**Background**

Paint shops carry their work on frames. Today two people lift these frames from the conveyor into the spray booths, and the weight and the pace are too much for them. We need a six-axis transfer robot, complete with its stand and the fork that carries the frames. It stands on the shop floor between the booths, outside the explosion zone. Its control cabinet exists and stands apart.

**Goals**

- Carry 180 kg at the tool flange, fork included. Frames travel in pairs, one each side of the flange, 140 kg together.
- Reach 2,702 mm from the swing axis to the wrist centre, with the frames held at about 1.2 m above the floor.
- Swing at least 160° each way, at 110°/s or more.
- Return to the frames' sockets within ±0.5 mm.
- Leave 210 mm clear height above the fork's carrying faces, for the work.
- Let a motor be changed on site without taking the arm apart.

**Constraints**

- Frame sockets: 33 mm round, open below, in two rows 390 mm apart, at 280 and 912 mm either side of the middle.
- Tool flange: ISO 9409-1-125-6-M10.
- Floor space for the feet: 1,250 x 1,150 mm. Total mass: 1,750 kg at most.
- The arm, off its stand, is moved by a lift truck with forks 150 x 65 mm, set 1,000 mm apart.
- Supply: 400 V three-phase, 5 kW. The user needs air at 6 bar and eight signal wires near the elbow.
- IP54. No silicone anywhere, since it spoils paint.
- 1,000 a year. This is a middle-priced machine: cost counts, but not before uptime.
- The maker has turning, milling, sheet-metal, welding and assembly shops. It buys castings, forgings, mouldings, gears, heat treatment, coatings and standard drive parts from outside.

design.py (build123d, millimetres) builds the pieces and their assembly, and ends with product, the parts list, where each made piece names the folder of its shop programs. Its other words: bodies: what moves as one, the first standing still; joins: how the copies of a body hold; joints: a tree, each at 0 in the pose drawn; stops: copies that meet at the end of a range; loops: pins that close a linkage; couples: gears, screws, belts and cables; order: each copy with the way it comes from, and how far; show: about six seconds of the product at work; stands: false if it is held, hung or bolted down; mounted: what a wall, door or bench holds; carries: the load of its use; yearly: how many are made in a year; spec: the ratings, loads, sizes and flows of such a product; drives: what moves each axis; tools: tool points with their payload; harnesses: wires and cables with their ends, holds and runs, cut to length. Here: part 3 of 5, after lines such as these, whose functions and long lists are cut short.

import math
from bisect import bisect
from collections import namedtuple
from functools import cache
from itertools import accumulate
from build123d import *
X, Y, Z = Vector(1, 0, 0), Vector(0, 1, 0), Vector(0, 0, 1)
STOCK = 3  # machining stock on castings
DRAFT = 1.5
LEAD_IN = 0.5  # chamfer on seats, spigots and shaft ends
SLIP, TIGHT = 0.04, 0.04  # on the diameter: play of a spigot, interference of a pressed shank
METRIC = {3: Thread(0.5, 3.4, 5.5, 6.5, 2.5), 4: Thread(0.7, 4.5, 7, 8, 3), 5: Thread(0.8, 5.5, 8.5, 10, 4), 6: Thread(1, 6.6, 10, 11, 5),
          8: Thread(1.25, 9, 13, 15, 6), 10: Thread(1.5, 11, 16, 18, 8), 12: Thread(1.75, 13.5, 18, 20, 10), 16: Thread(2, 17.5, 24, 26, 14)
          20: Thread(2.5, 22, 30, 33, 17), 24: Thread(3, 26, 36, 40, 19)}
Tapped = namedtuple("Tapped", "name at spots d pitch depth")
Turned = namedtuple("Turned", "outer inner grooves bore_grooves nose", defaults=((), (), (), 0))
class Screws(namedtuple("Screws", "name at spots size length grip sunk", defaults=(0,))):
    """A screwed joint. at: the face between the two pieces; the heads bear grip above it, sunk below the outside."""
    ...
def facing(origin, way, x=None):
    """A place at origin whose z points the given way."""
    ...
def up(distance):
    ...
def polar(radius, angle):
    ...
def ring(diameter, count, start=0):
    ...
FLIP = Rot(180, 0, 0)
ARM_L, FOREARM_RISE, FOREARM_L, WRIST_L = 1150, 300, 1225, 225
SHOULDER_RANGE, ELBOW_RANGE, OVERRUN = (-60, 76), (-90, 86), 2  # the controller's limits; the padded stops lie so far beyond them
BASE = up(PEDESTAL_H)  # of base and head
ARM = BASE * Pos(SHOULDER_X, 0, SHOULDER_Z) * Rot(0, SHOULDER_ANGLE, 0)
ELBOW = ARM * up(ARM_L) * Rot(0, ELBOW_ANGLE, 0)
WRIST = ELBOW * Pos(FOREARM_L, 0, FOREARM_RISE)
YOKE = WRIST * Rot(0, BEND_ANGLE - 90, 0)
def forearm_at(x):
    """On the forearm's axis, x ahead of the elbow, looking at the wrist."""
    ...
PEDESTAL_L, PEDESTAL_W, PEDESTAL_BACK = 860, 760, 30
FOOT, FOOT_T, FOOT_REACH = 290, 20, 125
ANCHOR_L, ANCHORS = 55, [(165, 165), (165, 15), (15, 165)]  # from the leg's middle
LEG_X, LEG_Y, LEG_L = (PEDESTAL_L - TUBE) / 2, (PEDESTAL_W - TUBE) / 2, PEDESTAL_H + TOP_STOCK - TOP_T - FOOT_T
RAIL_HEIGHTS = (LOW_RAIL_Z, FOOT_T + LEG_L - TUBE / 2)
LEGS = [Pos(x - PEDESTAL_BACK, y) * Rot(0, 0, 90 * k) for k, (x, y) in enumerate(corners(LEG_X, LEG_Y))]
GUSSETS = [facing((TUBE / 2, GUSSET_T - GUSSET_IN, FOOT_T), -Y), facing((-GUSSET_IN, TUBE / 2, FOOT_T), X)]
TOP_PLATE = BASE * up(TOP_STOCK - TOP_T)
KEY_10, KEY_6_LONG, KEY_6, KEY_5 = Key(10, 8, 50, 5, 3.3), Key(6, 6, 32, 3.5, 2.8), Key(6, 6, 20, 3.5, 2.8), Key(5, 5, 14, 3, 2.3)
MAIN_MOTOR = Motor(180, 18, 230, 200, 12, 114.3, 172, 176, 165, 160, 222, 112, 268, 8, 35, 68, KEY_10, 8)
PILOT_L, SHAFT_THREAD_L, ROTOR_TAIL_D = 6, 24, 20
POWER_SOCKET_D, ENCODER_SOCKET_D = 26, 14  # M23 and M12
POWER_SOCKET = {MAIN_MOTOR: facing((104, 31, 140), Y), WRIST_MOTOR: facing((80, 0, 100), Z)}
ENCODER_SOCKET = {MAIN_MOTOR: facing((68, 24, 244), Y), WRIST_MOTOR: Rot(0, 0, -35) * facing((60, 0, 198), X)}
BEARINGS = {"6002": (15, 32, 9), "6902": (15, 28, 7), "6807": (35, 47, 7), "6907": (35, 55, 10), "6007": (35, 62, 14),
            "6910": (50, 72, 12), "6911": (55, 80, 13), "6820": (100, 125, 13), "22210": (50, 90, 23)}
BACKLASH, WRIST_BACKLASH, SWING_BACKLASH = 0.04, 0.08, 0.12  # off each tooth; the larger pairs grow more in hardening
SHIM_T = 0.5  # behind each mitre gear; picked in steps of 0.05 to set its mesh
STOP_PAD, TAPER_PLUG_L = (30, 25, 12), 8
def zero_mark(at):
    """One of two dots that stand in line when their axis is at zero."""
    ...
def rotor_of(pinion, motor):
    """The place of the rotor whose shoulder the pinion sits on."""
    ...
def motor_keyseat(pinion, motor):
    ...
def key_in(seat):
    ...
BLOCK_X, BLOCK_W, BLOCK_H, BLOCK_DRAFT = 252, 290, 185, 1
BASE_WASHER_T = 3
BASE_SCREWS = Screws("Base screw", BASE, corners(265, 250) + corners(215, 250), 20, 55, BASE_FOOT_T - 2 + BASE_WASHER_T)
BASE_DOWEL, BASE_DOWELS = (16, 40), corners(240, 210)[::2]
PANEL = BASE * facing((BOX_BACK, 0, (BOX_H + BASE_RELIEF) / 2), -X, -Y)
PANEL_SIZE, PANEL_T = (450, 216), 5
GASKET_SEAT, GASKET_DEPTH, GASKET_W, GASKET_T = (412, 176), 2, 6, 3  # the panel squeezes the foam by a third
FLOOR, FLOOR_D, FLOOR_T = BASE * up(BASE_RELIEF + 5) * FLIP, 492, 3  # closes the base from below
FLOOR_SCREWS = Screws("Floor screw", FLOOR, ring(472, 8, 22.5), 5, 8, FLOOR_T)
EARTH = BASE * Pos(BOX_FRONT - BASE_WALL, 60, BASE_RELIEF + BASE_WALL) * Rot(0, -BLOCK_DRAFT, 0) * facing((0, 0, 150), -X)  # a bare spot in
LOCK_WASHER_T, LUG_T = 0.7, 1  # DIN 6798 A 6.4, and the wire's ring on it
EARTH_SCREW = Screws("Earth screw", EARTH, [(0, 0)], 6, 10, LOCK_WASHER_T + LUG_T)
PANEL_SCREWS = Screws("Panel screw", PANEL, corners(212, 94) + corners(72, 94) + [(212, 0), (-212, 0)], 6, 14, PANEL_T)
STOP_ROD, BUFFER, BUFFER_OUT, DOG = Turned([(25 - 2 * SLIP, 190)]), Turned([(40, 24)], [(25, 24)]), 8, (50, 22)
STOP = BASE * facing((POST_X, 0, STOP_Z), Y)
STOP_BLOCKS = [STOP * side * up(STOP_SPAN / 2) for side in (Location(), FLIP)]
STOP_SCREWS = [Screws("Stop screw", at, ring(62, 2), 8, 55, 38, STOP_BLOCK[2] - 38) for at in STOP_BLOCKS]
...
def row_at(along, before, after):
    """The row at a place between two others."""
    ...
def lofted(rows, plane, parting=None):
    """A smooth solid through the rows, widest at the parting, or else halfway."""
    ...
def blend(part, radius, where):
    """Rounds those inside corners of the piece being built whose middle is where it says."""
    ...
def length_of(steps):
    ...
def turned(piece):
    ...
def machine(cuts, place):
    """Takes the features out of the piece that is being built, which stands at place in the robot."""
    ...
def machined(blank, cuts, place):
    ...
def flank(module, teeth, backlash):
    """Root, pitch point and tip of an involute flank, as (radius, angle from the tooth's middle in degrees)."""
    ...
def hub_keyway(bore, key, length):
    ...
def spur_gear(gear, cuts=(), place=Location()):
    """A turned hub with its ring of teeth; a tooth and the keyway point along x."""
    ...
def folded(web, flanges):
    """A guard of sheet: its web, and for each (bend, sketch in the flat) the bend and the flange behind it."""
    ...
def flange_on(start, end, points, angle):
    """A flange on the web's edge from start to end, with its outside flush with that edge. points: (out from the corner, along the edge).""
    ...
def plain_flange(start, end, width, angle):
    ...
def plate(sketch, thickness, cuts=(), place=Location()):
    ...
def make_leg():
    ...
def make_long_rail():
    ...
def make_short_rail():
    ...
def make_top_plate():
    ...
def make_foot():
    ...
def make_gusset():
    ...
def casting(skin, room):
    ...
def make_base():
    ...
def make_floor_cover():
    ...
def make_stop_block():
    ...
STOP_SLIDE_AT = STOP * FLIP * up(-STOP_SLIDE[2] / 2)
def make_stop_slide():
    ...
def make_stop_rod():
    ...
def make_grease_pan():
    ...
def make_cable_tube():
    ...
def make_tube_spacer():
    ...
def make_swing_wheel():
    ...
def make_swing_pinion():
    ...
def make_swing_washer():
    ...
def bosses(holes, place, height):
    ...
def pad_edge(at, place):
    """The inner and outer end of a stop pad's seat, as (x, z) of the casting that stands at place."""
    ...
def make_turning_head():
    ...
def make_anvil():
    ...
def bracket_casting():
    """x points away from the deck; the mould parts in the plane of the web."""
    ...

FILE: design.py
def make_forklift_bracket():
    return machined(bracket_casting(), BRACKET_CUTS + BRACKET_SEATS, BRACKETS[0])


def make_cable_hood():
    return turned(HOOD)


def cable_cover_flat():
    side = COVER_SIDE
    return outline(side), [plain_flange(side[1], side[0], GUARD_FOOT, 90), plain_flange(side[5], side[4], COVER_ROOF, -90)]


def make_cable_cover():
    return machined(folded(*cable_cover_flat()), [COVER_SCREWS.holes], COVER)


def loop_bracket_flat():
    return outline(LOOP_BRACKET_SIDE), [plain_flange(LOOP_BRACKET_SIDE[1], LOOP_BRACKET_SIDE[0], GUARD_FOOT + 2, -90)]


def make_loop_bracket():
    return machined(folded(*loop_bracket_flat()), [LOOP_BRACKET_SCREWS.holes, CLAMP_SCREWS[1].tapped], LOOP_BRACKET)


def tail_bracket_flat():
    return outline(TAIL_BRACKET_SIDE), [plain_flange(TAIL_BRACKET_SIDE[1], TAIL_BRACKET_SIDE[0], GUARD_FOOT, 90)]


def make_tail_bracket():
    return machined(folded(*tail_bracket_flat()), [TAIL_BRACKET_SCREWS.holes, CLAMP_SCREWS[0].tapped], TAIL_BRACKET)


# ---------------------------------------------------------------- lower arm and balancer


def arm_disc(z, diameter, outside, inside, radius):
    """A joint's disc on the lower arm, drafted both ways from the parting."""
    r, slope = diameter / 2, math.tan(math.radians(DRAFT))
    rim = [(0, outside), (r - slope * (ARM_PARTING - outside), outside), (r, ARM_PARTING), (r - slope * (inside - ARM_PARTING), inside), (0, inside)]
    return facing((0, 0, z), Y) * spun(rim, radius, (outside - 1, outside + 1))


@cache
def arm_skin():
    with BuildPart() as arm:
        add(lofted(ARM_BEAM, UPRIGHT, ARM_PARTING))
        add(arm_disc(0, SHOULDER_DISC_D, SHOULDER_DISC_Y[0], SHOULDER_DISC_Y[1] + STOCK, 14))
        add(arm_disc(ARM_L, ELBOW_DISC_D, *ELBOW_DISC_Y, 20))
        dish = ELBOW_WEB_Y[0]
        add(facing((0, 0, ARM_L), Y) * spun([(0, dish), (130, dish), (166, dish - 40), (0, dish - 40)]), mode=Mode.SUBTRACT)
        with Locations(facing((BALANCER_HIGH[0], BALANCER_Y - STOCK, BALANCER_HIGH[1]), Y)):
            Cone(48, 58, 36, align=ON_FLOOR)
        with Locations(facing((ARM_PAD[0], -2, ARM_PAD[1]), -Y)):
            Cone(56, 64, 24, align=ON_FLOOR)
        with Locations(*[facing((x, RAIL_PAD_Y - STOCK, z), Y) for x, z in RAIL_SCREWS.spots]):
            Cone(16, 22, 42, align=ON_FLOOR)
        with Locations(ARM_BUTTON):
            Cone(25, 21, 20, align=HANGING)
        blend(arm, 8, lambda p: 560 < p.Z < 810)
        blend(arm, 4, lambda p: p.Z > 1000)
        with Locations(up(ARM_L) * Rot(0, -ARM_PEG_ANGLE, 0) * facing((ARM_PEG, ARM_PEG_Y[0], 0), Y)):
            Cone(ARM_PEG_R + 1, ARM_PEG_R - 1, ARM_PEG_Y[1] - ARM_PEG_Y[0], align=ON_FLOOR)
        for angle in ARM_LUG_ANGLES:
            with BuildSketch(SIDE.offset(-ARM_PARTING)):
                with PolarLocations(ARM_LUG_R - 5, 1, angle):
                    RectangleRounded(ARM_LUG[0] + 10, ARM_LUG[1], 6)
            extrude(amount=ARM_LUG[2] / 2, both=True, taper=3)
        with BuildSketch(SIDE.offset(-ARM_PARTING)):  # a flat on which the gate is ground off
            with Locations((0, -SHOULDER_DISC_D / 2)):
                Rectangle(ARM_GATE[0], 10, align=(Align.CENTER, Align.MIN))
        extrude(amount=-ARM_GATE[1], taper=BLOCK_DRAFT)
    return arm.part


def seat_blank(y, inner, outer):
    """The ring that a carrier bears on, with its stock; inside it the web is cast clear."""
    return [(0, y - WEB_RELIEF), (inner - 6, y - WEB_RELIEF), (inner, y + STOCK), (outer, y + STOCK)]


@cache
def arm_room():
    """The hollow of the beam, and the seats that it opens into at both ends."""
    inner = [(z, x0 + ARM_WALL, x1 - ARM_WALL, y0 + ARM_WALL, y1 - ARM_WALL, n) for z, x0, x1, y0, y1, n in ARM_BEAM[1:-2]]
    inner = [row_at(ARM_ROOM[0], *inner[:2]), *inner[1:-1], row_at(ARM_ROOM[1], *inner[-2:])]
    rim, cup = SHOULDER_DISC_Y[1] + STOCK - 1, ELBOW_WEB_Y[1] + 8 + STOCK
    with BuildPart() as room:
        add(lofted(inner, UPRIGHT))
        pin = facing((BALANCER_HIGH[0], 0, BALANCER_HIGH[1]), Y)
        add(pin * spun([(0, -170), (50, -170), (44, -80), (0, -80)]), mode=Mode.SUBTRACT)
        add(pin * spun([(0, -190), (21, -190), (22.5, -70), (0, -70)]))
        add(facing((0, 0, 0), Y) * spun([*seat_blank(SHOULDER_WEB_Y, 122, 157), (157.5, rim), (0, rim)]))
        add(facing((0, 0, 0), Y) * spun([(0, rim), (203, rim), (204, 60), (0, 60)], ARM_ROOT_R, (rim - 1, rim + 1)))
        add(facing((0, 0, ARM_L), Y) * spun([*seat_blank(ELBOW_WEB_Y[1], 75, 124.5), (125, cup), (145, cup), (146, ELBOW_DISC_Y[1] - 1),
                                             (168, ELBOW_DISC_Y[1] - 1), (170, 10), (0, 10)]))
        with Locations((0, -42, 205), (0, -88, 985)):
            Box(130, 36, 90)
        with BuildSketch(Plane.YZ):  # the beam's horns end blunt
            with Locations((rim + 1, 0)):
                RectangleRounded(120, 2 * ARM_HORN_Z, ARM_HORN_R, align=(Align.MIN, Align.CENTER))
        extrude(amount=165, both=True)
        with Locations(facing((0, ELBOW_DISC_Y[1], ARM_L), Y)):
            Box(312, 208, 40, align=ON_FLOOR)
    return room.part


def make_lower_arm():
    return machined(casting(arm_skin(), arm_room()), ARM_CUTS + ARM_JIG, ARM)


def make_balancer_pin():
    return machined(turned(BALANCER_PIN), [PIN_SCREWS[0].tapped], HEAD_PIN * up(-PIN_SHANK))


def make_pin_washer():
    return turned(PIN_WASHER)


@cache
def eye_casting():
    low, top, r = EYE_Z[0], EYE_Z[1] + STOCK, EYE_D / 2
    with BuildPart() as eye:
        add(spun([(0, low), (r - 1, low), (r, EYE_MID), (r - 1, top), (0, top)], 4, (0, EYE_MID - 1)))
        add(facing((0, 0, EYE_MID), X) * spun([(0, 40), (28, 40), (31, 62), (EYE_NECK_D / 2, 70), (EYE_NECK_D / 2, EYE_NECK + STOCK), (0, EYE_NECK + STOCK)]))
        add(spun([(0, low), (37.5, low), (36, EYE_MID), (40, top), (0, top)]), mode=Mode.SUBTRACT)
    return eye.part


def make_balancer_eye():
    return machined(eye_casting(), EYE_CUTS, EYES[0])


def make_eye_cap():
    return machined(turned(EYE_CAP), [EYE_CAP_SCREWS[0].holes], EYE_CAP_SCREWS[0].at * up(-EYE_CAP.outer[0][1]))


def rail_flat():
    with BuildSketch() as flat:
        with Locations((RAIL_X, RAIL_MID)):
            RectangleRounded(*RAIL_SIZE, 12)
        with Locations(*[(RAIL_X, z) for z in RAIL_CLAMPS]):
            RectangleRounded(SADDLE_L, SADDLE_W + 4, 6)
        with Locations(RAIL_SCREWS.spots[0]):
            Circle(14)
        with Locations(*RAIL_SCREWS.spots):
            Circle(RAIL_SCREWS.holes.d / 2, mode=Mode.SUBTRACT)
    return flat.sketch


def make_harness_rail():
    return plate(rail_flat(), RAIL_T, [screws.tapped for screws in CLAMP_SCREWS[2:4]], RAIL)


def make_rail_post():
    return turned(RAIL_POST)


# ---------------------------------------------------------------- elbow and forearm


def gear_case_outline(sole=0):
    return outline([(y, z - sole * (z == GEAR_CASE[0][1])) for y, z in GEAR_CASE], GEAR_CASE_R)

def crotch(step, y0, y1):
    """The neck's back and one step of the drum, blended into each other."""
    with BuildPart() as block:
        add(facing((0, 0, 0), Y) * spun(step, ELBOW_DRUM_R))
        add(lofted(ELBOW_NECK, UPRIGHT))
        with BuildSketch(SIDE.offset(-y0)):
            with Locations(CROTCH_CORNER):
                Rectangle(*CROTCH_SIZE, align=Align.MIN)
        extrude(amount=y0 - y1, mode=Mode.INTERSECT)
        blend(block, CROTCH_R, lambda p: True)
    return block.part


@cache
def elbow_skin():
    back = facing((CASE_BACK_X - STOCK, 0, FOREARM_RISE), X)
    with BuildPart() as housing:
        extrude(back * gear_case_outline(CASE_SOLE), FOREARM_X - CASE_BACK_X - 1)
        fillet(housing.edges().group_by(Axis.X)[-1], 20)
        with Locations(facing((FOREARM_X - 30, 0, FOREARM_RISE), X)):
            Cylinder(121, 30 + STOCK, align=ON_FLOOR)
        with BuildSketch(ELBOW.inverse() * TOOL_PAD * up(STOCK)):
            RectangleRounded(*TOOL_PAD_SIZE, 8)
        extrude(amount=-34)
        with BuildSketch(ELBOW.inverse() * ELBOW_GUARD * up(STOCK)):
            with Locations((ELBOW_GUARD_PAD[0], 115)):
                RectangleRounded(60, 90, 10)
        extrude(amount=-36)
        add(facing((0, 0, 0), Y) * spun(ELBOW_DRUM, ELBOW_DRUM_R, (0, 100)))
        add(lofted(ELBOW_NECK, UPRIGHT))
        blend(housing, 10, lambda p: p.X > CASE_BACK_X - 10 and 140 < p.Z < 240 and math.hypot(p.Y, p.Z - FOREARM_RISE) > 124)
        for step, y0, y1 in zip(DRUM_STEPS, CROTCH_Y, CROTCH_Y[1:]):
            add(crotch(step, y0, y1))
        bosses(NECK_BOSSES, ELBOW, 28)
        extrude(SIDE.offset(-ELBOW_FACE_Y) * outline([*pad_edge(ELBOW_PADS[0], ELBOW), *HORN]), HORN_W, dir=Y)
        with Locations(Rot(0, -ELBOW_RANGE[1] - OVERRUN, 0) * up(-ARM_L) * ARM_BUTTON * up(STOP_PAD[2])):
            Cone(21, 28, 24, align=ON_FLOOR)
    return housing.part


@cache
def elbow_rooms():
    """In the gear case, round the elbow reducer and in the neck."""
    back = facing((CASE_BACK_X - STOCK, 0, FOREARM_RISE), X)
    with BuildPart() as gears:
        extrude(back * outline(GEAR_ROOM, GEAR_ROOM_R), CASE_ROOM_X - CASE_BACK_X - 10)
        with BuildSketch(back):
            Circle(80)
            with Locations(polar(WRIST_CENTRES, WRIST_MOTOR_ANGLES[0])):
                Circle(35)
        extrude(amount=CASE_ROOM_X - CASE_BACK_X + STOCK)
        with Locations(back):
            Cylinder(SPIGOT_D / 2 - STOCK, 140, align=ON_FLOOR)
    with BuildPart() as neck:
        add(lofted(ELBOW_NECK_ROOM, UPRIGHT))
        add(facing((0, 0, 0), Y) * spun([(0, -60), (167, -60), (167, 12), (146, 30), (142, 170), (0, 170)]), mode=Mode.SUBTRACT)
        extrude(back * gear_case_outline(), FOREARM_X - CASE_BACK_X, mode=Mode.SUBTRACT)
        with BuildSketch(NECK_WINDOW):
            SlotOverall(*NECK_WINDOW_SIZE)
        extrude(amount=70)
    with BuildPart() as behind:
        with BuildSketch(SIDE):
            with Locations(PLATE_RELIEF):
                SlotOverall(110, 2 * PLATE_RELIEF_R, align=(Align.MAX, Align.CENTER))
            with Locations((CASE_BACK_X - STOCK, PLATE_RELIEF[1])):
                Rectangle(90, 100, align=(Align.MAX, Align.MIN))
        extrude(amount=170, both=True)
        with BuildSketch(Plane(FLARE_TIP)):
            RectangleRounded(60, 60, PLATE_RELIEF_R, align=Align.MAX)
        extrude(amount=20)
    return [gears.part, facing((0, 0, 0), Y) * spun(ELBOW_ROOM), neck.part, behind.part]


def make_elbow_housing():
    return machined(casting(elbow_skin(), elbow_rooms()), ELBOW_CUTS + ELBOW_JIG, ELBOW)


def motor_plate_flat():
    with BuildSketch() as flat:
        add(gear_case_outline())
        with Locations((15 - STAY_SPOT[0], FOREARM_RISE - STAY_SPOT[1])):  # the stay's ear
            SlotCenterToCenter(30, STAY_D + 8)
    return flat.sketch


def make_motor_plate():
    return plate(motor_plate_flat(), MOTOR_PLATE_T, [*MOTOR_PLATE_SEATS, *MOTOR_PLATE_LOCATORS, *MOTOR_PLATE_HOLES], MOTOR_PLATE)


def make_guard_stay():
    return machined(turned(STAY), STAY_CUTS, STAY_AT)


def elbow_guard_flat():
    start, end = ELBOW_GUARD_BACK[1], ELBOW_GUARD_BACK[0]
    with BuildSketch() as back:
        add(outline(ELBOW_GUARD_BACK))
        with Locations(ELBOW_GUARD_WINDOW[:2]):
            RectangleRounded(*ELBOW_GUARD_WINDOW[2:], 10, mode=Mode.SUBTRACT)
        with Locations(ELBOW_GUARD_TIE), GridLocations(0, 16, 1, 2):  # a bridge for a cable tie
            SlotOverall(14, 6, mode=Mode.SUBTRACT)
        with Locations(*GUARD_USER):
            Circle(USER_HOLE / 2, mode=Mode.SUBTRACT)
    return back.sketch, [flange_on(start, end, [(out, start[1] - z) for out, z in ELBOW_GUARD_WING], -90)]


def make_elbow_guard():
    return machined(folded(*elbow_guard_flat()), [ELBOW_GUARD_SCREWS.holes, CLAMP_SCREWS[4].tapped], ELBOW_GUARD)


def forearm_skin():
    with BuildPart() as forearm:
        add(spun([(0, FOREARM_SKIN[0][1]), *FOREARM_SKIN, (0, FOREARM_SKIN[-1][1])], 12, (400, 950)))
        for side in (1, -1):
            with BuildSketch(facing((0, side * FOREARM_PAD_R, FOREARM_PAD_X), side * Y)):
                RectangleRounded(*FOREARM_PAD, 8)
            extrude(amount=-20, taper=-8)
    return forearm.part


def forearm_room(prints=0):
    (r0, x0), (r1, x1) = FOREARM_ROOM[0], FOREARM_ROOM[-1]
    return spun([(0, x0 - prints), (r0, x0 - prints), *FOREARM_ROOM[1:-1], (r1, x1 + prints), (0, x1 + prints)], 8, (320, 950))


def make_forearm():
    return machined(casting(forearm_skin(), forearm_room()), [*FOREARM_CUTS, FOREARM_SEAT, *FOREARM_JIG], FOREARM)


def retainer_flat():
    with BuildSketch() as flat:
        Circle(RETAINER_D / 2)
        Circle(RETAINER_BORE / 2, mode=Mode.SUBTRACT)
        with Locations(*RETAINER_SCREWS.spots):
            Circle(RETAINER_SCREWS.holes.d / 2, mode=Mode.SUBTRACT)
    return flat.sketch


def make_bearing_retainer():
    return plate(retainer_flat(), RETAINER_T)


def make_roll_wheel():
    return spur_gear(ROLL_WHEEL)


def make_bend_wheel():
    return spur_gear(BEND_WHEEL)


def make_twist_wheel():
    return spur_gear(TWIST_WHEEL)


def make_roll_pinion():
    return spur_gear(ROLL_PINION)


def make_bend_pinion():
    return spur_gear(BEND_PINION)


def make_twist_pinion():
    return spur_gear(TWIST_PINION)


def make_pinion_washer():
    return turned(PINION_WASHER)


def make_pinion_pin():
    return turned(PINION_PIN)


def make_roll_shaft():
    return machined(turned(ROLL_SHAFT), ROLL_SHAFT_CUTS, ROLL_SHAFT_AT)


def make_bend_shaft():
    return machined(turned(BEND_SHAFT), BEND_SHAFT_CUTS, BEND_SHAFT_AT)


def make_twist_shaft():
    return annulus(TWIST_TUBE_D - 2 * TWIST_TUBE_WALL, TWIST_TUBE_D, TWIST_TUBE_L)


def make_rear_stub():
    return machined(turned(REAR_STUB), REAR_STUB_CUTS, TWIST_SHAFT_AT)


def make_front_stub():
    return machined(turned(FRONT_STUB), FRONT_STUB_CUTS, FRONT_STUB_AT)


def make_bearing_spacer():
    return turned(BEARING_SPACER)


# ---------------------------------------------------------------- wrist


@cache
def wrist_body_skin():
    with BuildPart() as body:
        with BuildSketch(SIDE.offset(-WRIST_NECK_Y[1])) as side:
            add(outline(WRIST_SIDE + [(x, -z) for x, z in WRIST_SIDE[::-1]]))
            Circle(WRIST_HUB_R)
            fillet([v for v in side.vertices() if -100 < v.X < -20], 24)
        extrude(amount=WRIST_NECK_Y[1] - WRIST_NECK_Y[0])
        fillet([e for e in body.edges() if abs(e.tangent_at(0).Y) < 0.1 and e.center().X > WRIST_SIDE[0][0] + 1], 16)
        add(facing((0, 0, 0), X) * spun(WRIST_FLANGE))
        for face, radius, height in ((BEND_OUTPUT, 68, 24), (SUPPORT_FACE, 46, 20)):
            with Locations(WRIST.inverse() * face * up(STOCK) * FLIP):
                Cylinder(radius, height, align=ON_FLOOR)
    return body.part


@cache
def wrist_body_room():
    shoulder = SUPPORT_BEARING[1] / 2 - STOCK
    with BuildPart() as room:
        add(facing((0, 0, 0), X) * spun(WRIST_ROOM))
        add(facing((0, 0, 0), Y) * spun([(0, -62), (48, -62), (48, 30), (shoulder, 39), (shoulder, 68), (0, 68)]))
    return room.part


def make_wrist_body():
    return machined(casting(wrist_body_skin(), wrist_body_room()), WRIST_BODY_CUTS + WRIST_BODY_JIG, WRIST)


def gear_cheek_outline():
    with BuildSketch() as sketch:
        add(outline(GEAR_CHEEK))
        for row, radius in ((-1, 40), (0, 24)):
            fillet(sketch.vertices().group_by(Axis.Y)[row], radius)
        fillet([v for v in sketch.vertices() if abs(v.Y - GEAR_CHEEK[1][1]) < 0.01], 200)
    return sketch.sketch


@cache
def yoke_skin():
    low = -YOKE_DROP - STOCK
    with BuildPart() as yoke:
        with BuildSketch(SIDE) as bridge:
            add(outline([(-YOKE_HALF, low), (YOKE_HALF, low), *BRIDGE, (-YOKE_HALF, BRIDGE[0][1])]))
            fillet(bridge.vertices().sort_by(Axis.Y)[-1], TUNNEL_R)
        extrude(amount=104, both=True)
        with BuildSketch(SIDE.offset(-CHEEK_Y[1])):
            add(outline([(-YOKE_HALF, -140), (YOKE_HALF, -140), (100, -56), (-100, -56)]))
        extrude(amount=58)
        add(spun([(0, low), (102, low), (102, -134), (124, -100), (160, -50), (0, -50)]), mode=Mode.INTERSECT)
        add(facing((0, 0, 0), Y) * spun([(0, CHEEK_Y[0] - STOCK), (CHEEK_D / 2, CHEEK_Y[0] - STOCK), (CHEEK_D / 2, CHEEK_Y[1]), (0, CHEEK_Y[1])], 12, (-70, 0)))
        extrude(SIDE.offset(-GEAR_CHEEK_Y[0]) * gear_cheek_outline(), GEAR_CHEEK_Y[1] + STOCK - GEAR_CHEEK_Y[0], dir=Y)
        with Locations((0, sum(GEAR_CHEEK_Y) / 2, low)):
            Box(76, GEAR_CHEEK_Y[1] - GEAR_CHEEK_Y[0], 10, align=ON_FLOOR)
    return yoke.part


@cache
def yoke_rooms():
    """For the bend reducer, and for the twist gears."""
    with BuildPart() as gears:
        for d, drop in GEAR_POCKETS:
            with Locations(facing((0, GEAR_FLOOR_Y + STOCK, -drop), Y)):
                Cylinder(d / 2 - STOCK, 45, align=ON_FLOOR)
        with Locations(facing((0, GEAR_CHEEK_Y[0] - 2, 0), Y)):
            Cylinder(22, 40, align=ON_FLOOR)
        add(facing((0, 0, -CROSS_DROP), Y) * spun([(0, -54), (18, -54), (25, -40), (25, 26), (22, 28), (22, 100), (0, 100)]))
        with BuildSketch(SIDE.offset(38)):
            with Locations((0, -CROSS_DROP - 11)):
                RectangleRounded(56, 32, 12)
        extrude(amount=48)
        add(spun([(0, -160), (62, -160), (62, -145), (24, -145), (24, -CROSS_DROP - 2), (0, -CROSS_DROP - 2)]))
    return [facing((0, 0, 0), Y) * spun([(0, -130), (94, -130), (94, -103), (77, -103), (77, -59), (0, -59)]), gears.part]


def make_yoke():
    return machined(casting(yoke_skin(), yoke_rooms()), YOKE_CUTS + YOKE_JIG, YOKE)


def round_cover_casting():
    return spun(ROUND_COVER_WALL, 4, (10, 30))


def make_round_cover():
    return machined(round_cover_casting(), ROUND_COVER_CUTS, ROUND_COVER)


@cache
def gear_cover_casting():
    with BuildPart() as cover:
        extrude(up(-STOCK) * gear_cheek_outline(), GEAR_COVER_H + STOCK, taper=3)
        fillet(cover.edges().group_by(Axis.Z)[-1], 10)
        with BuildSketch(Plane.XY.offset(-STOCK)):
            add(outline(*GEAR_COVER_RECESS))
        extrude(amount=STOCK + 8, taper=5, mode=Mode.SUBTRACT)
    return cover.part


def make_gear_cover():
    return machined(gear_cover_casting(), GEAR_COVER_CUTS, GEAR_COVER)


def make_sleeve():
    return machined(turned(SLEEVE), [SLEEVE_SCREWS[0].holes], SLEEVES[0] * up(SLEEVE_Y))


def make_cross_shaft():
    return machined(turned(CROSS_SHAFT), CROSS_SHAFT_CUTS, CROSS_SHAFTS[0] * up(CROSS_SHAFT_Y))


def make_cross_gear():
    return spur_gear(CROSS_GEAR)


def make_idler():
    return spur_gear(IDLER)


def make_idler_pin():
    return machined(turned(IDLER_PIN), [IDLER_SCREW.tapped], IDLER_SEAT * up(-IDLER_PIN.outer[0][1]))


def make_tool_flange():
    return machined(turned(FLANGE), FLANGE_CUTS + FLANGE_JIG, FLANGE_AT)


# ---------------------------------------------------------------- fork


def make_adapter():
    return machined(turned(ADAPTER), ADAPTER_CUTS, TOOL * up(-ADAPTER.outer[0][1]))


def make_spacer_tube():
    with BuildPart() as tube:
        with BuildSketch():
            Circle(SPACER_D / 2)
            Circle(SPACER_D / 2 - SPACER_WALL, mode=Mode.SUBTRACT)
        extrude(amount=SPACER_L)
    return tube.part


def spacer_foot_flat():
    with BuildSketch() as flat:
        Circle(SPACER_FOOT_D / 2)
        Circle(20, mode=Mode.SUBTRACT)
        with Locations(*SPACER_SCREWS.spots):
            Circle(SPACER_SCREWS.holes.d / 2, mode=Mode.SUBTRACT)
    return flat.sketch


def make_spacer_foot():
    return plate(spacer_foot_flat(), SPACER_FOOT_T)


def fork_plate_flat():
    with BuildSketch() as flat:
        RectangleRounded(*FORK_PLATE, 6)
    return flat.sketch


FORK_PLATE_CUTS = [screws.tapped._replace(depth=FORK_PLATE_T + 3) for screws in (SPACER_SCREWS, *TINE_SCREWS)]


def make_fork_plate():
    return plate(fork_plate_flat(), FORK_PLATE_T, FORK_PLATE_CUTS, FORK * up(-FORK_PLATE_T))


def make_tine():
    back = TINE * math.tan(math.radians(TINE_MITRE))
    with BuildPart() as tine:
        with BuildSketch(SIDE):
            add(outline([(-TINE_L / 2, -TINE), (TINE_L / 2, -TINE), (TINE_L / 2 - back, 0), (back - TINE_L / 2, 0)]))
        extrude(amount=TINE / 2, both=True)
        machine(TINE_CUTS, TINES[0])
    return tine.part


def strap_flat():
    with BuildSketch() as flat:
        RectangleRounded(*STRAP, 4)
        with Locations(*TINE_SCREWS[0].spots):
            Circle(TINE_SCREWS[0].holes.d / 2, mode=Mode.SUBTRACT)
    return flat.sketch


def make_tine_strap():
    return plate(strap_flat(), STRAP_T)


def make_cone():
    """Centres a work frame on the tine."""
    r, length = (CONE_SHANK[0] + TIGHT) / 2, CONE_SHANK[1]
    return spun([(0, -length), (r - LEAD_IN, -length), (r, LEAD_IN - length), (r, 0), (CONE_D / 2, 0), (CONE_D / 2, CONE_RIM), (CONE_TIP / 2, CONE_H), (0, CONE_H)])


# ---------------------------------------------------------------- connector panel and encoder board


def panel_flat():
    with BuildSketch() as flat:
        RectangleRounded(*PANEL_SIZE, 10)
        with Locations(*PANEL_SCREWS.spots):
            Circle(PANEL_SCREWS.holes.d / 2, mode=Mode.SUBTRACT)
        with Locations(*[PANEL_FACE.inverse() * at for at in HEAVY_SOCKETS]):
            RectangleRounded(*HEAVY_CUTOUT, 3, mode=Mode.SUBTRACT)
        with Locations(PANEL_FACE.inverse() * HATCH):
            RectangleRounded(*HATCH_WINDOW, 5, mode=Mode.SUBTRACT)
        with Locations(*PANEL_USER):
            Circle(USER_HOLE / 2, mode=Mode.SUBTRACT)
    return flat.sketch


def make_connector_panel():
    return plate(panel_flat(), PANEL_T, PANEL_CUTS, PANEL)


def hatch_flat():
    with BuildSketch() as flat:
        RectangleRounded(*HATCH_SIZE, 8)
        with Locations(*HATCH_SCREWS.spots):
            Circle(HATCH_SCREWS.holes.d / 2, mode=Mode.SUBTRACT)
    return flat.sketch


def make_board_hatch():
    return plate(hatch_flat(), HATCH_T, [STANDOFFS.tapped], HATCH)


def tongue_flat():
    return outline(TONGUE_FOOT), [plain_flange(TONGUE_FOOT[1], TONGUE_FOOT[0], TONGUE_L, 90)]


def make_harness_tongue():
    return machined(folded(*tongue_flat()), [TONGUE_SCREWS.holes], TONGUE)


def make_encoder_board():
    with BuildSketch() as flat:
        Rectangle(*BOARD_SIZE)
        with Locations(*BOARD_HOLES):
            Circle(BOARD_HOLE_D / 2, mode=Mode.SUBTRACT)
        with Locations(CELL_AT), Locations(*CELL_HOLES):
            Circle(CELL_HOLE_D / 2, mode=Mode.SUBTRACT)
    return plate(flat.sketch, BOARD_T)


# ---------------------------------------------------------------- standard parts


def annulus(bore, outside, thickness):
    return spun([(bore / 2, 0), (outside / 2, 0), (outside / 2, thickness), (bore / 2, thickness)])


def hexagon(across_flats, low, height, mode=Mode.ADD):
    with BuildSketch(Plane.XY.offset(low)) as flats:
        RegularPolygon(across_flats / 2, 6, major_radius=False)
    extrude(flats.sketch, height, mode=mode)


@cache
def cap_screw(size, length):
    r, head = size / 2, METRIC[size].head / 2
    with BuildPart() as screw:
        add(spun([(0, -length), (r, -length), (r, 0), (head, 0), (head, 0.9 * size), (head - 0.1 * size, size), (0, size)]))
        hexagon(METRIC[size].key, 0.45 * size, size, Mode.SUBTRACT)
    return screw.part


def screwed(*joints):
    return [at * cap_screw(screws.size, screws.length) for screws in joints for at in screws.places]


def make_bracket_bolt():
    with BuildPart() as bolt:
        Cylinder(8, BRACKET_SCREWS[0].length, align=HANGING)
        hexagon(24, 0, 10)
    return bolt.part


def make_anchor():
    """Only what stands above the floor of a stud that is bonded into it"""
    return spun([(0, -ANCHOR_L), (8, -ANCHOR_L), (8, 0), (0, 0)])


def nut_m16(across_flats, height):
    with BuildPart() as nut:
        hexagon(across_flats, 0, height)
        Hole(8)
    return nut.part


def make_standoff():
    with BuildPart() as post:
        hexagon(5.5, 0, STANDOFF_L)
        Cylinder(1.5, 6, align=HANGING)
        with Locations(up(STANDOFF_L)):
            Hole(1.5, 6)
    return post.part


def make_grease_plug():
    with BuildPart() as plug:
        add(spun([(0, -8), (5, -8), (5, 0), (7, 0), (7, 3), (0, 3)]))
        hexagon(5, -2, 5, Mode.SUBTRACT)
    return plug.part


def make_taper_plug():
    with BuildPart() as plug:
        Cylinder(5, TAPER_PLUG_L, align=HANGING)
        hexagon(5, -4, 5, Mode.SUBTRACT)
    return plug.part


def dowel(d, length):
    return spun([(0, 0), (d / 2 - 1, 0), (d / 2, 1), (d / 2, length - 1), (d / 2 - 1, length), (0, length)])


def make_stop_pad():
    with BuildSketch() as flat:
        RectangleRounded(*STOP_PAD[:2], 5)
    return plate(flat.sketch, STOP_PAD[2], [PAD_SCREWS[0].holes], PAD_SCREWS[0].at)


def make_small_key():
    with BuildPart() as square_ended:
        Box(KEY_5.length, KEY_5.width, KEY_5.height, align=ON_FLOOR)
    return square_ended.part


@cache
def parallel_key(key):
    with BuildSketch() as flat:
        SlotOverall(key.length, key.width)
    return plate(flat.sketch, key.height)


@cache
def circlip(groove, thickness, width, lug):
    r = groove / 2
    with BuildSketch() as flat:
        with Locations((0, 0.2 * width)):
            Circle(r + 0.8 * width)
        Rectangle(3 * lug, r + lug - 1, align=(Align.CENTER, Align.MAX))
        Circle(r, mode=Mode.SUBTRACT)
        Rectangle(lug, 2 * r, align=(Align.CENTER, Align.MAX), mode=Mode.SUBTRACT)
        with Locations((lug, -r - 0.3 * lug), (-lug, -r - 0.3 * lug)):
            Circle(1.25, mode=Mode.SUBTRACT)
    return plate(flat.sketch, thickness)

def bore_circlip(groove, thickness, width, lug):
    r = groove / 2
    with BuildSketch() as flat:
        Circle(r)
        with Locations((0, -0.2 * width)):
            Circle(r - 0.8 * width, mode=Mode.SUBTRACT)
        with PolarLocations(r - lug / 2, 2, -115, 100):
            SlotCenterPoint((lug / 2, 0), (0, 0), lug)
            Circle(1.25, mode=Mode.SUBTRACT)
        Circle(r, mode=Mode.INTERSECT)
        add(outline([(0, 0), polar(2 * r, -107), polar(2 * r, -73)]), mode=Mode.SUBTRACT)
    return plate(flat.sketch, thickness)


def spiral_ring(groove, outside, thickness, gap):
    with BuildSketch() as flat:
        Circle(outside / 2)
        Circle(groove / 2, mode=Mode.SUBTRACT)
        Rectangle(gap, outside, align=(Align.CENTER, Align.MAX), mode=Mode.SUBTRACT)
    return plate(flat.sketch, thickness)


@cache
def inner_ring(name):
    bore, outside, width = BEARINGS[name]
    return annulus(bore, bore + 0.32 * (outside - bore), width)


@cache
def outer_ring(name):
    """With the balls and their cage or seals, which lie below its faces."""
    bore, outside, width = BEARINGS[name]
    race, shield, r = (bore + 0.32 * (outside - bore)) / 2 + 0.03, (bore + 0.72 * (outside - bore)) / 2, outside / 2
    return spun([(race, 0.3), (shield, 0.3), (shield, 0), (r, 0), (r, width), (shield, width), (shield, width - 0.3), (race, width - 0.3)])


@cache
def shaft_seal(bore, outside, width):
    """Its open side faces the grease at +z."""
    r, room = bore / 2, (outside - bore) / 2
    cup = [(r + a * room, b * width) for a, b in ((0.93, 0), (1, 0.1), (1, 1), (0.72, 1), (0.72, 0.28))]
    lip = [(r + a * width, b * width) for a, b in ((0.3, 0.28), (0.36, 0.88), (0.23, 0.95), (0, 0.72), (0.22, 0))]
    return spun(cup + lip)


@cache
def o_ring(bore, cord):
    with BuildPart() as seal:
        Torus((bore + cord) / 2, cord / 2)
    return seal.part


def sealing(reducer):
    bore, cord, z = reducer.o_ring
    return reducer.at * up(z) * o_ring(bore, cord)


@cache
def mitre_gear(teeth, seat, bore, hub, key):
    """A stock mitre gear. Its apex is the origin; a tooth and the keyway point along x."""
    (module, count, face), front, back, slant = teeth, seat[0], seat[1] - SHIM_T, math.sqrt(0.5)
    r, root = module * count / 2, 1.25 * module * slant
    cone = r / slant
    toe = 1 - face / cone
    sides = flank(module, count / slant, BACKLASH)
    sides = [(sides[0][0] - 1, sides[0][1]), *sides[1:]]
    heel = [Vector(r + (u - cone) * slant, v, r - (u - cone) * slant) for u, v in [polar(q, -a) for q, a in sides] + [polar(q, a) for q, a in sides[::-1]]]
    tooth = Solid.make_loft([Wire.make_polygon([p * size for p in heel]) for size in (toe + 0.002, 0.998)], True)
    recess, nose, web = (r - root) * toe - 1, (r + root) * toe + 1, r + root + 3
    dish = [(recess, front), (recess, nose)] if front > nose else [(recess + nose - front, front)]
    with BuildPart() as gear:
        add(spun([(bore / 2, front), *dish, (recess + 1, nose - 1), (r - root, r + root), (r - root - 3, web), (hub / 2, web),
                  (hub / 2, back - 1.5), (hub / 2 - 1.5, back), (bore / 2, back)]))
        hub_keyway(bore, key, back)
        with PolarLocations(0, count):
            add(tooth, clean=False)
    return gear.part


def make_panel_gasket():
    with BuildSketch() as flat:
        RectangleRounded(*GASKET_SEAT, 10)
        RectangleRounded(*[side - 2 * GASKET_W for side in GASKET_SEAT], 10 - GASKET_W, mode=Mode.SUBTRACT)
    return plate(flat.sketch, GASKET_T)


def liner(bore):
    return turned(Turned([(LINER_D, LINER_L)], [(bore, LINER_L)]))


def make_saddle():
    r = LINER_D / 2
    with BuildPart() as saddle:
        with BuildSketch(SIDE):
            Rectangle(SADDLE_L, SADDLE_T, align=(Align.CENTER, Align.MIN))
            for radius, mode in ((r + SADDLE_T, Mode.ADD), (r - LINER_SQUEEZE, Mode.SUBTRACT)):
                Rectangle(2 * radius, r, align=(Align.CENTER, Align.MIN), mode=mode)
                with Locations((0, r)):
                    Circle(radius, mode=mode)
            Rectangle(SADDLE_L, r, align=(Align.CENTER, Align.MAX), mode=Mode.SUBTRACT)
        extrude(amount=SADDLE_W / 2, both=True)
        with Locations(*CLAMP_SCREWS[0].spots):
            Hole(CLAMP_SCREWS[0].holes.d / 2)
    return saddle.part


def make_heavy_socket():
    """A bulkhead housing with its locking lever; the harness's insert clips in from behind."""
    width, length, flange = HEAVY_FLANGE
    with BuildPart() as socket:
        with BuildSketch():
            RectangleRounded(width, length, 4)
            with Locations(*HEAVY_SCREWS[0].spots):
                Circle(HEAVY_SCREWS[0].holes.d / 2, mode=Mode.SUBTRACT)
        extrude(amount=flange)
        with BuildSketch():
            RectangleRounded(width, length - 20, 5)
        extrude(amount=29)
        with Locations((0, 0, 18)):
            Box(width + 12, 16, 8)
        with BuildSketch(Plane.XY.offset(16)):
            RectangleRounded(*HEAVY_CUTOUT, 3)
        extrude(amount=13, mode=Mode.SUBTRACT)
        with BuildSketch():
            RectangleRounded(HEAVY_CUTOUT[0] - 1, HEAVY_CUTOUT[1] - 1, 3)
        extrude(amount=-HEAVY_BACK)
    return socket.part


def make_earth_bar():
    """Its clamping screws aren't drawn"""
    with BuildPart() as bar:
        Box(*EARTH_BAR_SIZE, align=ON_FLOOR)
        machine([EARTH_BAR_SCREWS.holes], EARTH_BAR)
        with Locations(up(EARTH_BAR_SIZE[2])), GridLocations(EARTH_PITCH, 0, EARTH_WAYS, 1):
            Hole(2.5, EARTH_BAR_SIZE[2] - 2)
    return bar.part


def bulkhead_fitting(front, back, bore):
    with BuildPart() as fitting:
        add(spun([(0, -back), (8, -back), (8, 0), (7.5, 0), (7.5, front), (0, front)]))
        hexagon(20, 0, 4)
        Hole(bore / 2)
    return fitting.part


def make_user_socket():
    with BuildPart() as socket:
        add(bulkhead_fitting(12, USER_SOCKET_BACK, 12))
        Cylinder(6, USER_SOCKET_BACK, align=HANGING)
    return socket.part


def make_air_union():
    return bulkhead_fitting(16, AIR_UNION_BACK, 8)


# ---------------------------------------------------------------- servo motors: the flange's face is z = 0, the shaft points to -z


def socket_on(at, d, length, block):
    """A round socket whose mouth is at, on the block that carries it."""
    with Locations(at * up(-length)):
        Box(*block, align=HANGING)
        Cylinder(d / 2, length, align=ON_FLOOR)


@cache
def motor_housing(motor):
    neck = motor.shaft / 2 + 4.05
    with BuildPart() as housing:
        for across, diameter, height in ((motor.flange, motor.corner, motor.thick), (motor.body, motor.waist, motor.stator_end)):
            with BuildSketch():
                Rectangle(across, across)
                Circle(diameter / 2, mode=Mode.INTERSECT)
            extrude(amount=height)
        Cylinder((motor.pilot - SLIP) / 2, PILOT_L, align=HANGING)
        socket_on(POWER_SOCKET[motor], POWER_SOCKET_D, 14, (40, 34, 34))
        add(spun([(0, -PILOT_L), (neck, -PILOT_L), (neck, 28), (0.28 * motor.body + 1, 28), (0.28 * motor.body + 1, motor.stator_end),
                  (0, motor.stator_end)]), mode=Mode.SUBTRACT)
        with Locations(*ring(motor.circle, 4, 45)):
            Cylinder(METRIC[motor.screw].clearance / 2, motor.thick, align=ON_FLOOR, mode=Mode.SUBTRACT)
    return housing.part


@cache
def motor_rotor(motor):
    r, magnets, tail = motor.shaft / 2, 0.28 * motor.body, motor.length - 16
    shaft = spun([(0, -motor.shaft_end), (r - LEAD_IN, -motor.shaft_end), (r, LEAD_IN - motor.shaft_end), (r, -motor.shoulder), (r + 4, -motor.shoulder), (r + 4, 28.1),
                  (magnets, 28.1), (magnets, motor.stator_end - 0.1), (ROTOR_TAIL_D / 2, motor.stator_end - 0.1), (ROTOR_TAIL_D / 2, tail), (0, tail)])
    end = Tapped("shaft end", up(-motor.shaft_end) * FLIP, [(0, 0)], motor.end_screw, METRIC[motor.end_screw].pitch, SHAFT_THREAD_L)
    return machined(shaft, [motor_keyseat(up(-motor.shoulder) * FLIP, motor), end], Location())


def motor_cap(diameter, low, top, bored_to, screw):
    """A round case on the motor's tail, with the heads of its four screws."""
    bore = ROTOR_TAIL_D / 2 + 0.05
    inside = [(bore, top)] if bored_to == top else [(0, top), (0, bored_to), (bore, bored_to)]
    with BuildPart() as cap:
        add(spun([(bore, low), (diameter / 2, low), (diameter / 2, top - 3), (diameter / 2 - 3, top), *inside]))
        with Locations(*[(x, y, top) for x, y in ring(diameter - 9 - screw, 4, 45)]):
            Cylinder(screw / 2, screw / 3, align=ON_FLOOR)
    return cap.part


@cache
def motor_brake(motor):
    return motor_cap(motor.brake, motor.stator_end, motor.brake_end, motor.brake_end, 10)


@cache
def motor_encoder(motor):
    with BuildPart() as encoder:
        add(motor_cap(motor.encoder, motor.brake_end, motor.length, motor.length - 14, 6))
        socket_on(ENCODER_SOCKET[motor], ENCODER_SOCKET_D, 12, (30, 20, 24))
    return encoder.part


# ---------------------------------------------------------------- cycloidal reducers: the carrier holds cranks, discs and main bearings


def main_bearing(reducer, play):
    """The race by which a carrier runs in its case."""
    d, middle = max(reducer.carrier.outer)[0], reducer.case_from + length_of(reducer.case.outer) / 2
    return up(middle + 4 - play) * annulus(d - 2, d + 6 + 2 * play, 12 + 2 * play)


def reducer_case(reducer, screws):
    bore, cord, z = reducer.o_ring
    with BuildPart() as case:
        add(up(reducer.case_from) * turned(reducer.case))
        add([main_bearing(reducer, 0.02), up(z - 0.7 * cord) * annulus(bore, bore + 2 * cord, 1.4 * cord)], mode=Mode.SUBTRACT)
        machine([screws.holes], reducer.at)
    return case.part


def reducer_carrier(reducer, *cuts):
    with BuildPart() as carrier:
        add([up(reducer.carrier_from) * turned(reducer.carrier), main_bearing(reducer, 0)])
        machine(cuts, reducer.at)
    return carrier.part


def make_twist_case():
    with BuildPart() as case:
        add(reducer_case(TWIST_REDUCER, TWIST_CASE_SCREWS))
        Box(2 * YOKE_HALF, 400, 400, mode=Mode.INTERSECT)
        machine([TWIST_OUTLET, zero_mark(TWIST_REDUCER.at * facing((YOKE_HALF - 0.5, 0, 37), X))], TWIST_REDUCER.at)
    return case.part


def make_swing_input():
    return machined(turned(SWING_INPUT), [SWING_WHEEL_SCREWS.tapped], SWING_INPUT_AT)


def input_gear(blank):
    with BuildPart() as gear:
        add(turned(blank))
        hub_keyway(MAIN_MOTOR.shaft, KEY_10, blank.inner[0][1])
    return gear.part


def make_roll_input():
    with BuildPart() as gear:
        add(turned(ROLL_INPUT))
        hub_keyway(ROLL_INPUT.inner[0][0], KEY_6, ROLL_INPUT.inner[0][1])
    return gear.part


def make_bend_input():
    return machined(turned(BEND_INPUT), [BEND_INPUT_KEYSEAT], BEND_INPUT_AT * up(BIG_MITRE_SEAT[0] - TIP))


def make_twist_input():
    return machined(turned(TWIST_INPUT), [TWIST_INPUT_KEYSEAT, TWIST_INPUT_SCREW.tapped], TWIST_INPUT_AT * up(CROSS_SHAFT_Y))


# ---------------------------------------------------------------- gas spring: each half stands on its eye, with its stud below

STUD = [(0, -STUD_L), (STUD_D / 2, -STUD_L), (STUD_D / 2, 0)]


def make_spring_rod():
    guard, inside = GUARD_D / 2, CYLINDER_D / 2 + 1.5
    return spun([*STUD, (guard - 6, 0), (guard, 6), (guard, GUARD_L), (inside, GUARD_L), (inside, 20), (ROD_D / 2, 20), (ROD_D / 2, ROD_L - PISTON_L),
                 (PISTON_D / 2, ROD_L - PISTON_L), (PISTON_D / 2, ROD_L), (0, ROD_L)])


def make_spring_cylinder():
    r, gland, bore = CYLINDER_D / 2, ROD_D / 2 + 0.05, PISTON_D / 2 + 0.05
    with BuildPart() as cylinder:
        add(spun([*STUD, (34, 0), (34, 72), (r - 6, 72), (r, 78), (r, CYLINDER_L), (gland, CYLINDER_L), (gland, CYLINDER_ROOM[1]), (bore, CYLINDER_ROOM[1]),
                  (bore, CYLINDER_ROOM[0]), (0, CYLINDER_ROOM[0])]))
        with BuildSketch(Plane.XY.offset(14)):
            RectangleRounded(84, 84, 10)
        extrude(amount=48)
        with Locations(facing((42, 0, 38), X)):  # the charging valve's cap
            Cylinder(14, 22, align=ON_FLOOR)
    return cylinder.part


# ---------------------------------------------------------------- places of repeated pieces

FEET = [leg * Pos(x, y) for leg in LEGS for x, y in ANCHORS]
MAIN_MOTORS, MAIN_PINIONS_AT = [SWING_MOTOR, SHOULDER_MOTOR, ELBOW_MOTOR], [SWING_PINION_AT, SHOULDER_INPUT_AT, ELBOW_INPUT_AT]
MAIN_MOTOR_SCREWS = [SWING_MOTOR_SCREWS, SHOULDER_MOTOR_SCREWS, ELBOW_MOTOR_SCREWS]
SWING_PINION_SCREW = Screws("Swing pinion screw", SWING_PINION_AT * up(length_of(SWING_PINION.blank.outer)), [(0, 0)], 8, 25, 4)
INPUT_SCREWS = [Screws("Input gear screw", at * up(INPUT_GEAR_L), [(0, 0)], 8, 90, 0) for at in MAIN_PINIONS_AT[1:]]
PINION_SCREWS = [Screws("Pinion screw", at * up(PINION_SEAT_L), [(0, 0)], 6, 20, 3) for at in WRIST_PINIONS_AT]
GREASE_PORTS = [ports.at * Pos(x, y) for ports in (SWING_PORTS, SHOULDER_INLET, SHOULDER_OUTLET, ELBOW_OUTLET, ELBOW_INLET, GEAR_CASE_PORTS, WRIST_PORT, GEAR_COVER_PORTS,
                                                   BEND_OUTLET) for x, y in ports.spots]
TAPER_PORTS = [ports.at * Pos(*ports.spots[0]) for ports in (SWING_OUTLET, CASE_VENT, TWIST_INLET, TWIST_OUTLET)]
LINERS_AT = [at * facing((0, -LINER_L / 2, LINER_D / 2), Y) for at in CLAMPS]
SPRING_HALVES = [facing(at.position, at.z_axis.direction, Y.cross(BALANCER_WAY)) for at in EYE_ENDS]
FOREARM_MITRE = forearm_at(FOREARM_L) * FLIP
BIG_MITRES, SMALL_MITRES = [FOREARM_MITRE, BEND_INPUT_AT], [FOREARM_MITRE, *CROSS_SHAFTS, TWIST_INPUT_AT]
CIRCLIPS = [forearm_at(BEND_WHEEL_X) * FLIP, *[at * up(BIG_MITRE_SEAT[0]) * FLIP for at in BIG_MITRES], BEND_BEARINGS[1] * up(BEARINGS["6907"][2])]
SMALL_KEYSEATS = [*TWIST_SHAFT_KEYSEATS, *CROSS_KEYSEATS, TWIST_INPUT_KEYSEAT]
TUBE_KEYSEATS = [*ROLL_SHAFT_CUTS, *BEND_SHAFT_CUTS, BEND_INPUT_KEYSEAT]
BEARINGS_AT = {
    "22210": [at * up(PIN_COLLAR) for at in PINS], "6911": [forearm_at(SPIGOT_X)], "6807": [ROLL_SHAFT_AT], "6007": [ROLL_OUTPUT],
    "6907": [FOREARM_MITRE * up(BIG_MITRE_SEAT[1]), *BEND_BEARINGS], "6902": [BEND_SHAFT_AT, FOREARM_MITRE * up(SMALL_MITRE_SEAT[1])],
    "6910": [SUPPORT_FACE * FLIP * up(WRIST_SEAL[2])], "6820": [SWING_INPUT_AT * up(z) for z in (0, length_of(SWING_INPUT.inner[:2]))],
    "6002": [at * up(y) for at in SLEEVES for y in (SMALL_MITRE_SEAT[1], CROSS_GEAR_Y - 9)]
    + [IDLER_SEAT * up(IDLER_PIN.outer[1][1]), TWIST_INPUT_AT * up(SMALL_MITRE_SEAT[1]), WRIST_PINIONS_AT[0] * up(length_of(ROLL_PINION.blank.inner[:2]))]}


def copies_at(places, piece):
    return [at * piece for at in places]


def rings(name, ring_of):
    return copies_at(BEARINGS_AT[name], ring_of(name))


if __name__ == "__main__":
    assembly = Compound(children=[
        *copies_at(LEGS, make_foot()),  # Foot
        *copies_at([leg * up(FOOT_T + LEG_L / 2) for leg in LEGS], make_leg()),  # Leg
        *copies_at([leg * at for leg in LEGS for at in GUSSETS], make_gusset()),  # Gusset
        *copies_at([facing((-PEDESTAL_BACK, y, z), X) for z in RAIL_HEIGHTS for y in (LEG_Y, -LEG_Y)], make_long_rail()),  # Long rail
        *copies_at([facing((x - PEDESTAL_BACK, 0, z), Y) for z in RAIL_HEIGHTS for x in (LEG_X, -LEG_X)], make_short_rail()),  # Short rail
        TOP_PLATE * make_top_plate(),  # Top plate-1
        *copies_at([at * up(ANCHOR_L) for at in FEET], make_anchor()),  # Anchor
        *copies_at([at * up(FOOT_T) for at in FEET], annulus(17, 30, 3)),  # Anchor washer
        *copies_at([at * up(FOOT_T + 3) for at in FEET], nut_m16(24, 14.8)),  # Anchor nut

        BASE * make_base(),  # Base-1
        *copies_at([at * FLIP for at in BASE_SCREWS.places], annulus(21, 37, BASE_WASHER_T)),  # Base washer
        *screwed(BASE_SCREWS),  # Base screw
        *copies_at([BASE * Pos(x, y, -22) for x, y in BASE_DOWELS], dowel(*BASE_DOWEL)),  # Base dowel
        *copies_at(STOP_BLOCKS, make_stop_block()),  # Stop block
        *screwed(*STOP_SCREWS),  # Stop screw
        STOP * up(-length_of(STOP_ROD.outer) / 2) * make_stop_rod(),  # Stop rod-1
        STOP_SLIDE_AT * make_stop_slide(),  # Stop slide-1
        *copies_at([at * up(-BUFFER_OUT) for at in STOP_BLOCKS], turned(BUFFER)),  # Buffer
        *copies_at([screws.at for screws in PAD_SCREWS], make_stop_pad()),  # Stop pad
        *screwed(*PAD_SCREWS),  # Pad screw
        PAN * make_grease_pan(),  # Grease pan-1
        *screwed(PAN_SCREWS),  # Pan screw
        CABLE_TUBE_AT * make_cable_tube(),  # Cable tube-1
        *screwed(CABLE_TUBE_SCREWS),  # Cable tube screw
        FLOOR * make_floor_cover(),  # Floor cover-1
        *screwed(FLOOR_SCREWS),  # Floor screw
        EARTH * annulus(6.4, 11, LOCK_WASHER_T),  # Earth lock washer-1
        *screwed(EARTH_SCREW),  # Earth screw
        PANEL * up(-GASKET_DEPTH) * make_panel_gasket(),  # Panel gasket-1
        PANEL * make_connector_panel(),  # Connector panel-1
        *screwed(PANEL_SCREWS),  # Panel screw
        *copies_at(HEAVY_SOCKETS, make_heavy_socket()),  # Controller socket
        *screwed(*HEAVY_SCREWS),  # Socket screw
        *copies_at(USER_SOCKETS, make_user_socket()),  # User socket
        *copies_at(AIR_UNIONS, make_air_union()),  # Air union
        *copies_at([at * up(-GUARD_T) * FLIP for at in USER_SOCKETS + AIR_UNIONS], nut_m16(19, 3)),  # Bulkhead nut
        HATCH * make_board_hatch(),  # Board hatch-1
        *copies_at([at * FLIP for at in HATCH_SCREWS.places], annulus(4.3, 8, HATCH_WASHER_T)),  # Hatch lock washer
        *screwed(HATCH_SCREWS),  # Hatch screw
        *copies_at(STANDOFFS.places, make_standoff()),  # Standoff
        BOARD * make_encoder_board(),  # Encoder board-1
        *screwed(BOARD_SCREWS),  # Board screw
        EARTH_BAR * make_earth_bar(),  # Earth bar-1
        *screwed(EARTH_BAR_SCREWS),  # Earth bar screw
        TONGUE * make_harness_tongue(),  # Harness tongue-1
        *screwed(TONGUE_SCREWS),  # Tongue screw

        *copies_at(MAIN_MOTORS, motor_housing(MAIN_MOTOR)),  # Main motor
        *copies_at(MAIN_MOTORS, motor_brake(MAIN_MOTOR)),  # Main brake
        *copies_at(MAIN_MOTORS, motor_encoder(MAIN_MOTOR)),  # Main encoder
        *copies_at([rotor_of(at, MAIN_MOTOR) for at in MAIN_PINIONS_AT], motor_rotor(MAIN_MOTOR)),  # Main rotor
        *copies_at([key_in(motor_keyseat(at, MAIN_MOTOR)) for at in MAIN_PINIONS_AT], parallel_key(KEY_10)),  # Main key
        *screwed(*MAIN_MOTOR_SCREWS),  # Main motor screw
        *copies_at(GREASE_PORTS, make_grease_plug()),  # Grease plug
        *copies_at(TAPER_PORTS, make_taper_plug()),  # Taper plug

        SWING_REDUCER.at * reducer_case(SWING_REDUCER, SWING_CASE_SCREWS),  # Swing case-1
        SWING_REDUCER.at * reducer_carrier(SWING_REDUCER, SWING_CARRIER_SCREWS.holes),  # Swing carrier-1
        SWING_INPUT_AT * make_swing_input(),  # Swing input-1
        sealing(SWING_REDUCER),  # Swing O-ring-1
        *screwed(SWING_CASE_SCREWS),  # Swing case screw
        *screwed(SWING_CARRIER_SCREWS),  # Swing carrier screw
        SWING_WHEEL_AT * make_swing_wheel(),  # Swing wheel-1
        *screwed(SWING_WHEEL_SCREWS),  # Swing wheel screw
        SWING_PINION_AT * make_swing_pinion(),  # Swing pinion-1
        SWING_PINION_SCREW.at * make_swing_washer(),  # Swing washer-1
        *screwed(SWING_PINION_SCREW),  # Swing pinion screw
        *rings("6820", inner_ring),  # Inner ring 6820
        *rings("6820", outer_ring),  # Outer ring 6820
        SWING_INPUT_AT * up(BEARINGS["6820"][2]) * make_tube_spacer(),  # Tube spacer-1
        CABLE_TUBE_AT * up(CABLE_TUBE.grooves[0][1]) * spiral_ring(CABLE_TUBE.grooves[0][0], 107, 1.5, 8),  # Tube circlip-1
        SWING_SEAL * up(-12) * shaft_seal(100, 120, 12),  # Tube seal-1
        HOOD_AT * make_cable_hood(),  # Cable hood-1
        GLAND_AT * turned(GLAND),  # Hood gland-1

        BASE * make_turning_head(),  # Turning head-1
        ANVIL * make_anvil(),  # Anvil-1
        *screwed(ANVIL_SCREWS),  # Anvil screw
        *copies_at(BRACKETS, make_forklift_bracket()),  # Forklift bracket

        *copies_at([at for screws in BRACKET_SCREWS for at in screws.places], make_bracket_bolt()),  # Bracket bolt
        COVER * make_cable_cover(),  # Cable cover-1
        LOOP_BRACKET * make_loop_bracket(),  # Loop bracket-1
        TAIL_BRACKET * make_tail_bracket(),  # Tail bracket-1
        *screwed(COVER_SCREWS, LOOP_BRACKET_SCREWS, TAIL_BRACKET_SCREWS),  # Deck screw
        LINERS_AT[0] * liner(TAIL_LINER_BORE),  # Tail liner-1
        *copies_at(LINERS_AT[1:], liner(LINER_BORE)),  # Clamp liner
